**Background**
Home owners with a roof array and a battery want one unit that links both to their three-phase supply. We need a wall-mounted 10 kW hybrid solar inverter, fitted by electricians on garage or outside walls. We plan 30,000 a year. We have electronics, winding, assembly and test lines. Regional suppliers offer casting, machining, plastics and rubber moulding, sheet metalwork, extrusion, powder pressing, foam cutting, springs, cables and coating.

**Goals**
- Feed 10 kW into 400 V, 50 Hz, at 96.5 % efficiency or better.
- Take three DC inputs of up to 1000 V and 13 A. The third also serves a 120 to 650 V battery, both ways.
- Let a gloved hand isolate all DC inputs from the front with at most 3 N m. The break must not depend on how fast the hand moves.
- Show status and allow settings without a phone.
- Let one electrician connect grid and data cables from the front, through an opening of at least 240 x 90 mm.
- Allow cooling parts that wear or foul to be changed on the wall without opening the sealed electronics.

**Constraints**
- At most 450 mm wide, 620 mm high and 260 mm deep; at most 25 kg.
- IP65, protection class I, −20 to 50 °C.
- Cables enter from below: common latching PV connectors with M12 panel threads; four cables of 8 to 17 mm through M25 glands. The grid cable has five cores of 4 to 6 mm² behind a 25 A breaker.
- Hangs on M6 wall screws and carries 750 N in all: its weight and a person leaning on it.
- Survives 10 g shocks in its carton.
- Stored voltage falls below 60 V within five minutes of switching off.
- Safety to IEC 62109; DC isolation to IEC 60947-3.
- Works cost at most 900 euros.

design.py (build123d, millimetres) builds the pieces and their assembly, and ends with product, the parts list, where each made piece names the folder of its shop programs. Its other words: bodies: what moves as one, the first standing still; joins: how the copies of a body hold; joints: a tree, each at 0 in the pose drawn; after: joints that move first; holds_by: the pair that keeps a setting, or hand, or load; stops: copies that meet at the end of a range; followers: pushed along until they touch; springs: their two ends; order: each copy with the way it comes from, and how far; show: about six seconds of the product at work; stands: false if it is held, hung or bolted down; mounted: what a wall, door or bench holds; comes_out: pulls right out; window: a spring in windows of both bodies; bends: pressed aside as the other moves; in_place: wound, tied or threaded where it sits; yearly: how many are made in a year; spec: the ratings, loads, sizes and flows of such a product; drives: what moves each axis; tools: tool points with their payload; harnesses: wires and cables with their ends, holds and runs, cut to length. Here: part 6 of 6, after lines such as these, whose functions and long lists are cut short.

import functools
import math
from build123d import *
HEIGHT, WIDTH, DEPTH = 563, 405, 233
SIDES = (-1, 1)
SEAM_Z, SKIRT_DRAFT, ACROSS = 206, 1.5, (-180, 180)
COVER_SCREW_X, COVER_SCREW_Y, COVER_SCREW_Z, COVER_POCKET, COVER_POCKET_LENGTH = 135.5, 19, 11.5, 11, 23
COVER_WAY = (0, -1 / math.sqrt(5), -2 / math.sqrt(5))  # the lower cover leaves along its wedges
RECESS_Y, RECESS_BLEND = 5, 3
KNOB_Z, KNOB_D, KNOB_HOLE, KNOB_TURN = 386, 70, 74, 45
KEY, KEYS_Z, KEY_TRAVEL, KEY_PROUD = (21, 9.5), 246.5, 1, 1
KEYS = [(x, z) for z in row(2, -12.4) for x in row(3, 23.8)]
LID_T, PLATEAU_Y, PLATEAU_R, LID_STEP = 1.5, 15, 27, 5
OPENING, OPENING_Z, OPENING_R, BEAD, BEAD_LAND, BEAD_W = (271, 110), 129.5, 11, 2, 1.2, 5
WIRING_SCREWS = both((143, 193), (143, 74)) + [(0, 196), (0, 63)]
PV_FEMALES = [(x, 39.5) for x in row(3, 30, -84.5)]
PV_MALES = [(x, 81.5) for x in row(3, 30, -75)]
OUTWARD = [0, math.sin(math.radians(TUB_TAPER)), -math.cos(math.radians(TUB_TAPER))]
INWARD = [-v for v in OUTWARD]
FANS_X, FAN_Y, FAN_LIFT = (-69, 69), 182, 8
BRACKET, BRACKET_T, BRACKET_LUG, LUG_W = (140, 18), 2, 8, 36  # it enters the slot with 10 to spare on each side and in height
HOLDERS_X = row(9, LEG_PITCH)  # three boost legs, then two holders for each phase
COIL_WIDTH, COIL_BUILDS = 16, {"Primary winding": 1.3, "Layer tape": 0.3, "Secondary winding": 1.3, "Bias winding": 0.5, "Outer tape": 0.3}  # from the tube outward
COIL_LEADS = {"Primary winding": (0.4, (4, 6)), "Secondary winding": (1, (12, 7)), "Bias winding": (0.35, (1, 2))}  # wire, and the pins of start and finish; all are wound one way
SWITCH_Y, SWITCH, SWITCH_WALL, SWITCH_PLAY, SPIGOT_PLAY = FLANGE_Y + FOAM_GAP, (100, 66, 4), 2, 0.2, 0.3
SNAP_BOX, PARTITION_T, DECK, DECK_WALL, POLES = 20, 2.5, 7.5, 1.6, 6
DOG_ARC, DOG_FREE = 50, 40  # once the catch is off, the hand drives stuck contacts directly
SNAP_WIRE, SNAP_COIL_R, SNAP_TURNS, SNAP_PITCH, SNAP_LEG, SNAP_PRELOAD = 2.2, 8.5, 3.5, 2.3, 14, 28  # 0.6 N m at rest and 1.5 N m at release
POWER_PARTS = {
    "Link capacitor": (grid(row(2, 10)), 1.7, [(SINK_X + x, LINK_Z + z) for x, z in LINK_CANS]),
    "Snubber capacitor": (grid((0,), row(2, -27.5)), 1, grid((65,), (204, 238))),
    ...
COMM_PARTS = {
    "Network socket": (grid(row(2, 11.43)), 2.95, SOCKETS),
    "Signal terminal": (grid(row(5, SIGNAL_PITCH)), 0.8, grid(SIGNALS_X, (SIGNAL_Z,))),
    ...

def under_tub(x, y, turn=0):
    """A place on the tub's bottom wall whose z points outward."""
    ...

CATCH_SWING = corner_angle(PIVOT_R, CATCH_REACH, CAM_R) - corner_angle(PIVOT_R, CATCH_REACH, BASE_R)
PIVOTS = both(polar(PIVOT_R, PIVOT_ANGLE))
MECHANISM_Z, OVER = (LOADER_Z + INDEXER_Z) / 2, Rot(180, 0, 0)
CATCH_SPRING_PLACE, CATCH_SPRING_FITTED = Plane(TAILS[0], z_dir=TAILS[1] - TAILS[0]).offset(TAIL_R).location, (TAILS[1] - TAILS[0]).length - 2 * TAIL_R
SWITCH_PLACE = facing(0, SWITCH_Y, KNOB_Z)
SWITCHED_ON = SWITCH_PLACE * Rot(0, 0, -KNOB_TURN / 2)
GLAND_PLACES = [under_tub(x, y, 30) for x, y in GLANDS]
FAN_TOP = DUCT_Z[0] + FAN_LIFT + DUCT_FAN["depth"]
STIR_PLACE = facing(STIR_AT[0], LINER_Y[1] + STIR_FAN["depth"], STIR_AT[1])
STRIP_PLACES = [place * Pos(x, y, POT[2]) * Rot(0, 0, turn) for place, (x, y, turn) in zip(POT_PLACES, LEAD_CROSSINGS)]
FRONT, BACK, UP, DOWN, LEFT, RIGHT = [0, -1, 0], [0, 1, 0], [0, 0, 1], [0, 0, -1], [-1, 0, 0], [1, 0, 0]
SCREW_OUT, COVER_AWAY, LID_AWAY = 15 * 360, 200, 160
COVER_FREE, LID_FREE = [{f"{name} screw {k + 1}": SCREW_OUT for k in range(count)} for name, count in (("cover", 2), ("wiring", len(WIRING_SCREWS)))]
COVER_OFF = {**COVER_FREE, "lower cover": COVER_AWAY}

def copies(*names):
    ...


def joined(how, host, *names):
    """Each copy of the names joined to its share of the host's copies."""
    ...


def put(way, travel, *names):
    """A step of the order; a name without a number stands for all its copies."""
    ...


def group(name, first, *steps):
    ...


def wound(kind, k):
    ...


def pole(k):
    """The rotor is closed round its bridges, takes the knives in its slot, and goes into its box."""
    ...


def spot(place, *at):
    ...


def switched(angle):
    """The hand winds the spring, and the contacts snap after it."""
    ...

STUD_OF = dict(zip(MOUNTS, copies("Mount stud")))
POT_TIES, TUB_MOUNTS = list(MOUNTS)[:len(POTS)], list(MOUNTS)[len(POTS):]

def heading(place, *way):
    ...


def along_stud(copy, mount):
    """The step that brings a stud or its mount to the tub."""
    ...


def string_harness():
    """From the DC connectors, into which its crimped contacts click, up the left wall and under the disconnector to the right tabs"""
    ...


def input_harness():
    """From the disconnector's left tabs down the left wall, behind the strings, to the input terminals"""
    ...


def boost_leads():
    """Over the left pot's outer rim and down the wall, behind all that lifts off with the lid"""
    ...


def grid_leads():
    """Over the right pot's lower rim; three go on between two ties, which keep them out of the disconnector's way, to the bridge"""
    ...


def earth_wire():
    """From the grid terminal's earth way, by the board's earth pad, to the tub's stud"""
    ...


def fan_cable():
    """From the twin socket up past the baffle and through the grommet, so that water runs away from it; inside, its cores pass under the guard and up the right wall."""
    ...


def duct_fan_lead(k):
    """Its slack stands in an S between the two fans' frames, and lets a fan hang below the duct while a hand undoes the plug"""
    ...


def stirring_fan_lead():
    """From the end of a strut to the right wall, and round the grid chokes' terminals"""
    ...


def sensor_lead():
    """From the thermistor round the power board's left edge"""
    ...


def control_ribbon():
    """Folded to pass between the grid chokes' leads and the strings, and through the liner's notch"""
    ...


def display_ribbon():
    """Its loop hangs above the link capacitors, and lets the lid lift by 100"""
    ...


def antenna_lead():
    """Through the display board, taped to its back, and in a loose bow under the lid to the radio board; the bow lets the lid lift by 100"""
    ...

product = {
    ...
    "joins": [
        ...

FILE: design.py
        *joined("press", "Gland seal", "Gland plug"),  # the cap squeezes the seal onto it
        *joined("press", "Wiring gasket", "Wiring spacer"),
        *joined("snap", "Tub", "Upper cover", "Grommet"),
        *joined("snap", "Rear duct", "Fan grille"),
        *joined("snap", "Left trim", "Apron"), *joined("snap", "Right trim", "Apron"),
        *joined("glue", "Tub", "Lead guard"),
        *joined("overmould", "Keymat", "Key pill"),
        *joined("glue", "Inner lid", "Tub gasket", "Display gasket", "Switch gasket"), *joined("glue", "Wiring lid", "Wiring gasket"),
        *joined("glue", "Upper cover", "Bezel", "Fault light bar", "Run light bar", "Antenna", "Keypad gasket"),
        *joined("glue", "Bezel", "Window"),
        *joined("glue", "Display board", "Display frame"),  # taped down, with its tail soldered
        *joined("glue", "Choke pot", "Pot pad", "Potting"),  # the pad is only tacky until the resin shuts it in
        *joined("glue", "Potting", "Choke winding", "Choke divider", "Pot liner"),
        *[join for kind in ("Choke", "DC filter", "AC filter") for join in joined("glue", f"{kind} core", f"{kind} winding")],  # wound on, then potted or varnished
        *joined("glue", "DC filter core", "DC filter separator"), *joined("glue", "AC filter core", "AC filter separator"),
        *joined("solder", "Transformer bobbin", *COIL_LEADS),
        *[[*layers, "glue"] for layers in zip(copies(*COIL_BUILDS)[1:], copies(*COIL_BUILDS))], *joined("glue", "Primary winding", "Interlayer tape"),  # varnish
        *joined("glue", "Transformer bobbin", "Transformer core"), [*copies("Transformer core"), "glue"],
        *joined("solder", "Power board", "Transistor", "Boost diode", *POWER_PARTS),
        *joined("solder", "Control board", "Board header"),
        *joined("solder", "Communication board", *COMM_PARTS), *joined("solder", "Radio board", "Radio header"),
    ],
    "joints": [
        {"name": "DC switch", "type": "hinge", "on": "frame", "moves": "knob", "at": [0, SWITCH_Y, KNOB_Z], "axis": FRONT, "range": [0, KNOB_TURN],
         "holds_by": ["Snap spring-1", "Loading disc-1"], "after": {"contacts": KNOB_TURN - DOG_FREE}},  # its dog keeps it from the stop until the contacts have moved
        {"name": "contacts", "type": "hinge", "on": "frame", "moves": "contacts", "at": spot(SWITCH_PLACE, 0, 0, -SNAP_BOX), "axis": FRONT, "range": [0, KNOB_TURN],
         "holds_by": ["Catch-2", "Indexing disc-1"], "after": {"DC switch": DOG_FREE}},  # the snap spring throws them over once the cam has lifted the catch
        *[{"name": f"catch {k}", "type": "hinge", "on": "frame", "moves": f"catch {k}", "at": spot(SWITCH_PLACE, *at, MECHANISM_Z), "axis": FRONT, "range": [0, CATCH_SWING]}
          for k, at in enumerate(PIVOTS, 1)],
        *[{"name": f"key {k}", "type": "slide", "on": "frame", "moves": f"key {k}", "at": [x, RECESS_Y, KEYS_Z + z], "axis": BACK, "range": [0, KEY_TRAVEL]}
          for k, (x, z) in enumerate(KEYS, 1)],
        *[{"name": f"duct fan {k}", "type": "hinge", "on": "frame", "moves": f"duct fan {k}", "at": [x, FAN_Y, FAN_TOP], "axis": DOWN} for k, x in enumerate(FANS_X, 1)],
        {"name": "stirring fan", "type": "hinge", "on": "frame", "moves": "stirring fan", "at": list(STIR_PLACE.position), "axis": FRONT},
        *[{"name": f"cover screw {k}", "type": "screw", "on": "frame", "moves": f"cover screw {k}", "at": [side * COVER_SCREW_X, COVER_SCREW_Y, COVER_SCREW_Z],
           "axis": DOWN, "pitch": 0.7, "range": [0, SCREW_OUT], "comes_out": True} for k, side in enumerate(SIDES, 1)],
        {"name": "lower cover", "type": "slide", "on": "frame", "moves": "lower cover", "at": [0, 0, SEAM_Z], "axis": list(COVER_WAY), "range": [0, COVER_AWAY],
         "comes_out": True, "holds_by": "hand", "after": COVER_FREE},  # lifted away once its screws are out
        *[{"name": f"wiring screw {k}", "type": "screw", "on": "frame", "moves": f"wiring screw {k}", "at": [x, PLATEAU_Y, z], "axis": FRONT,
           "pitch": 0.7, "range": [0, SCREW_OUT], "comes_out": True, "after": COVER_OFF} for k, (x, z) in enumerate(WIRING_SCREWS, 1)],
        {"name": "wiring lid", "type": "slide", "on": "frame", "moves": "wiring lid", "at": [0, PLATEAU_Y - BEAD, OPENING_Z], "axis": FRONT, "range": [0, LID_AWAY],
         "comes_out": True, "after": {**COVER_OFF, **LID_FREE}},
    ],
    "stops": [
        *[{"joint": f"key {k}", "at": at, "between": [f"Key-{k}", other]} for k in range(1, 7) for at, other in ((0, "Upper cover-1"), (KEY_TRAVEL, "Keymat-1"))],
        *[{"joint": joint, "at": at, "between": [disc, "Snap box-1"]} for joint, disc in (("DC switch", "Loading disc-1"), ("contacts", "Indexing disc-1")) for at in (0, KNOB_TURN)],
    ],
    "followers": [{"joint": f"catch {k}", "between": [f"Catch-{k}", "Loading disc-1", "Indexing disc-1"], "toward": -side} for k, side in enumerate(SIDES, 1)],
    "springs": [
        {"copy": "Snap spring-1", "window": True, **{end: [body, spot(SWITCHED_ON, side * SNAP_COIL_R, -SNAP_LEG, MECHANISM_Z - side * SNAP_TURNS * SNAP_PITCH / 2)]
                                                     for end, body, side in (("from", "knob", -1), ("to", "contacts", 1))}},
        {"copy": "Catch spring-1", "from": ["catch 1", spot(SWITCH_PLACE * CATCH_SPRING_PLACE, 0, 0, 0)], "to": ["catch 2", spot(SWITCH_PLACE * CATCH_SPRING_PLACE, 0, 0, CATCH_SPRING_FITTED)]},
    ],
    "bends": [["Keymat-1", key] for key in copies("Key")],
    "drives": [
        *[{"joint": f"duct fan {k}", "by": [f"Duct fan frame-{k}", f"Duct fan rotor-{k}"], "rated": 0.005, "peak": 0.01, "speed": 2800 * 6, "brake": False} for k in (1, 2)],
        {"joint": "stirring fan", "by": ["Stirring fan frame-1", "Stirring fan rotor-1"], "rated": 0.002, "peak": 0.004, "speed": 4200 * 6, "brake": False},
    ],
    # Supplies: three strings, or two and a battery, to 1000 V and 13 A each: DC connectors, disconnector, input terminals; 4 mm2.
    # A battery brings its own fuse and contactor; the third input charges the link through a PTC resistor, 1.3 A at most from 650 V, which a relay then bridges.
    # Grid: 400 V, 16 A, five cores from the installer's 25 A breaker through a gland to the grid terminal; its earth way goes on through the board lug to the stud, 6 mm2.
    # Boost chokes (left pot) and grid chokes (right pot): two leads each to terminals of the power board, 4 mm2.
    # The fused flyback supply on the link gives 24 V: 0.25 A to the duct fans, through the grommet, and by a 12 V converter 0.13 A to the stirring fan.
    # The fused mains module, 230 V from L3 and N ahead of the grid relays, feeds the same 24 V with up to 0.8 A while the link is dead; those relays close only on a charged link.
    # Relays and current sensors are on the power board, and the heat sink's thermistor plugs into it.
    # The header feeds the control board, one ribbon 24 V to the communication board's isolating converter, the other 5 V to the display; pin headers feed the radio board.
    # The cables to grid, meter, battery control, network and outputs are the installer's; the glands leave the works plugged.
    "harnesses": [fan_cable(), sensor_lead(), earth_wire(), boost_leads(), grid_leads(), input_harness(), string_harness(),
                  stirring_fan_lead(), control_ribbon(), display_ribbon(), antenna_lead(), *map(duct_fan_lead, range(len(FANS_X)))],
    "order": [
        {"put": ["Tub-1"]},
        put(FRONT, 120, "Board standoff", "Earth stud"), put(BACK, 20, "Pot sink stud", "Socket stud"), *[along_stud(STUD_OF[mount], mount) for mount in TUB_MOUNTS], put(BACK, 120, "Tub nut"),
        *[along_stud(mount, mount) for mount in TUB_MOUNTS], put(BACK, 20, "Vent", "Grommet", "Lead socket"), put(BACK, 20, "Socket nut"),
        put(FRONT, 120, "Vent locknut", "Earth washer", "Lead guard"), put(FRONT, 120, "Stud nut"),
        put(OUTWARD, 30, "Gland body", "Gland seal", "Gland ring", "Gland cap", "PV female", "PV male"),
        {"put": copies("Gland locknut", "PV locknut"), "path": [[20 * v for v in INWARD], [0, -100, 0]]},
        put(OUTWARD, 30, "Gland plug"),
        *[group(f"pot {n}", f"Choke pot-{n}", put(BACK, 10, *copies("Pot stud")[4 * n - 4:4 * n]), *[put(heading(STRIP_PLACES[n - 1], 1, 0, 0), 15, f"{name}-{n}") for name in ("Mount stud", "Tie mount")],
                put(FRONT, 100, f"Pot pad-{n}", f"Pot liner-{n}"),
                *[step for k in range(3 * n - 2, 3 * n + 1) for step in (wound("Choke", k), put(FRONT, 100, f"@Choke {k}"))],
                put(FRONT, 100, *copies("Choke divider")[2 * n - 2:2 * n]), {"put": [f"Potting-{n}"], "in_place": "poured"}) for n in (1, 2)],
        put(FRONT, 120, "@pot 1"), put(FRONT, 120, "@pot 2"), put(BACK, 20, "Pot washer"), put(BACK, 20, "Pot nut"), put(BACK, 20, "Pot sink"), put(BACK, 60, "Pot sink nut"),
        group("sink", "Heat sink-1", put(FRONT, 10, "Sink gasket", "Holder post")),
        put(BACK, 20, "@sink"), put(FRONT, 130, "Sink sensor"), put(FRONT, 130, "Sink screw"),
        group("duct", "Rear duct-1", {"put": copies("Duct nut")[:4], "path": [[0, 5, 0], [30, 0, 0], [0, -20, 0]]},
              {"put": copies("Duct nut")[4:], "path": [[0, 5, 0], [-30, 0, 0], [0, -20, 0]]}, {"put": ["Baffle strip-1"], "path": [[5, 0, 0], [0, -70, 0]]}),
        put(BACK, 110, "@duct"), put(FRONT, 130, "Duct washer"), put(FRONT, 130, "Duct screw"),
        put(FRONT, 130, "Ceramic pad", "Edge strip"),
        group("power stage", "Power board-1",
              put(FRONT, 70, *[name for name in POWER_PARTS if not name.endswith(("winding", "bobbin"))], "Spacer"),
              group("transformer", "Transformer bobbin-1", *[{"put": [layer], "in_place": "wound"} for layer in copies("Primary winding", "Interlayer tape", *list(COIL_BUILDS)[1:])],
                    put(UP, 20, "Transformer core-1"), put(DOWN, 20, "Transformer core-2")), put(FRONT, 70, "@transformer"),
              *[step for kind, k in (("DC filter", 1), ("DC filter", 2), ("DC filter", 3), ("AC filter", 1)) for step in (wound(kind, k), put(FRONT, 70, f"@{kind} {k}"))],
              *[step for k in range(1, len(HOLDERS_X) + 1) for step in (group(f"holder {k}", f"Holder-{k}", put(FRONT, 10, f"Holder spring-{k}")), put(BACK, 20, f"@holder {k}"))],
              put(BACK, 20, "Transistor", "Boost diode", "Spacer screw")),
        put(FRONT, 130, "@power stage"), put(FRONT, 130, "Holder screw"), put(FRONT, 130, "Board screw"),
        put(FRONT, 130, "Earth lug", "Board lug"), put(FRONT, 130, "Stud lock washer", "Board lock washer"), put(FRONT, 130, "Earth nut", "Earth screw", "Pillar"),
        put(FRONT, 100, "Control board"), put(FRONT, 100, "Control screw"),
        group("liner", "Liner-1", put(BACK, 50, "Stirring fan frame", "Stirring fan rotor", "Capacitor holder"), put(FRONT, 50, "Shelf screw", "Capacitor screw")),
        put(FRONT, 90, "@liner"), put(FRONT, 50, "Liner screw"),
        group("interfaces", "Communication board-1", put(FRONT, 20, *COMM_PARTS), put(FRONT, 20, "Radio board")),
        put(FRONT, 40, "@interfaces"), put(FRONT, 40, "Communication screw"),
        group("front", "Inner lid-1",
              put(FRONT, 15, "Lid nut", "Display gasket"), put(BACK, 15, "Wiring nut", "Switch gasket", "Tub gasket"), put(BACK, 15, "Switch spacer"),
              group("disconnector", "Snap box-1",
                    put(FRONT, 15, "Switch insert"), put(BACK, 30, "Tie insert", "Catch pin", "Shaft seal"),
                    group("spindle", "Loading disc-1", put(FRONT, 20, "Switch shaft"), put(BACK, 20, "Snap spring")),
                    put(BACK, 50, "@spindle"), group("driver", "Indexing disc-1", put(FRONT, 70, "Switch rod")), put(BACK, 30, "@driver"),
                    group("catches", "Catch spring-1", put(LEFT, 10, "Catch-1"), put(RIGHT, 10, "Catch-2")), put(BACK, 70, "@catches"), put(BACK, 60, "Partition"),
                    *[step for k in range(POLES) for step in (pole(k), put(BACK, 60, f"@pole {k + 1}"))],
                    put(BACK, 70, "Tie rod"), put(BACK, 10, "Tie nut")),
              put(BACK, 30, "@disconnector"), put(FRONT, 30, "Switch screw"), put(FRONT, 30, "Knob"),
              group("cover", "Upper cover-1",
                    put(BACK, 30, "Bezel", "Fault light bar", "Run light bar", "Key", "Antenna"), put(BACK, 30, "Window", "Keypad gasket"),
                    group("keymat", "Keymat-1", put(BACK, 10, "Key pill")), put(BACK, 30, "@keymat"),
                    group("display", "Display board-1", put(FRONT, 10, "Display frame", "Display glass")),
                    put(BACK, 30, "@display"), put(BACK, 30, "Keypad backer"), put(BACK, 30, "Display screw", "Backer screw")),
              put(FRONT, 40, "@cover"), put(BACK, 90, "Boss screw")),
        put(FRONT, 100, "@front"), put(BACK, 230, "Top screw"), put(FRONT, 30, "Bottom screw"),
        group("left trim", "Left trim-1", put(DOWN, 20, "Insert-1"), put(RIGHT, 40, "Left rail")), put(LEFT, 80, "@left trim"),
        group("right trim", "Right trim-1", put(DOWN, 20, "Insert-2"), put(LEFT, 40, "Right rail")), put(RIGHT, 80, "@right trim"),
        put(BACK, 230, "Trim sleeve"), put(BACK, 230, "Trim screw"), put(FRONT, 40, "Apron"),
        group("sealed lid", "Wiring lid-1", put(BACK, 15, "Wiring gasket"), put(BACK, 15, "Wiring spacer")), put(FRONT, 40, "@sealed lid"), put(FRONT, 30, "Wiring washer"), put(FRONT, 30, "Wiring screw"),
        put(COVER_WAY, 80, "Lower cover"), put(DOWN, 30, "Cover screw"),
        *[step for k in (1, 2) for step in (
            group(f"fan {k}", f"Fan grille-{k}", put(UP, 30, f"Duct fan frame-{k}", f"Duct fan rotor-{k}"), put(UP, 40, *copies("Fan screw")[4 * k - 4:4 * k])),
            {"put": [f"@fan {k}"], "path": [[0, 0, -45], [SIDES[k - 1] * 220, 0, 0]]})],
        {"put": ["Wall bracket-1"], "path": [[0, 0, -BRACKET_LUG - 6], [0, 20, 0]]},
    ],
    "show": [
        *switched(KNOB_TURN), *switched(0),
        {"move": {"key 6": KEY_TRAVEL}, "seconds": 0.3},
        {"move": {"key 6": 0}, "seconds": 0.3},
        {"light": True, "seconds": 0.3},
        {"move": {"duct fan 1": 1440, "duct fan 2": 1440, "stirring fan": 2160}, "seconds": 1.5, "steady": True},
        *switched(KNOB_TURN),
        {"light": False, "seconds": 0.1},
        {"move": COVER_FREE, "seconds": 0.4},
        {"move": {"lower cover": COVER_AWAY}, "seconds": 0.9},
        {"move": LID_FREE, "seconds": 0.4},
        {"move": {"wiring lid": LID_AWAY}, "seconds": 0.9},
    ],
    "stands": False,
    "mounted": ["Wall bracket-1", "Rear duct-1"],  # the installer's screws hold the bracket, and one more through a leg keeps the duct on it
    "spec": {
        "size": [WIDTH, DEPTH, HEIGHT],
        "grams": 21600,
        "volts": 400, "amps": 16, "hz": 50, "watts": 10000, "watts_lost": 310, "cooling": "AF", "ip": "IP65",
        "ka": 6, "bil_kv": 4,  # house supply, overvoltage category III
        "mates": [
            ["PV female-1", "PV female", list((under_tub(*PV_FEMALES[0]) * Pos(0, 0, 4)).position), OUTWARD],
            ["PV male-1", "PV male", list((under_tub(*PV_MALES[0]) * Pos(0, 0, 27)).position), OUTWARD],
            ["Tub-1", "gland hole M25", list(GLAND_PLACES[3].position), OUTWARD],
            ["Earth stud-1", "stud M6"], ["Earth lug-1", "lug M6"], ["Transformer core-1", "ETD core 29"], ["Transformer bobbin-1", "ETD bobbin 29"],
        ],
        "swap": {"pull": UP, "grip": "Tub-1", "release": "wall screw", "live": False, "tools": True},
        "work": [{"drive": "contacts", "by": "spring", "out": "contacts", "travel": KNOB_TURN, "newtons": 415, "rated": 610}],  # 24 greased dimples at a friction of 0.2, and the preload
        "loads": [{"on": "Tub-1", "newtons": 850, "way": DOWN}, {"joint": "DC switch", "newton_metres": 2}],
    },
}
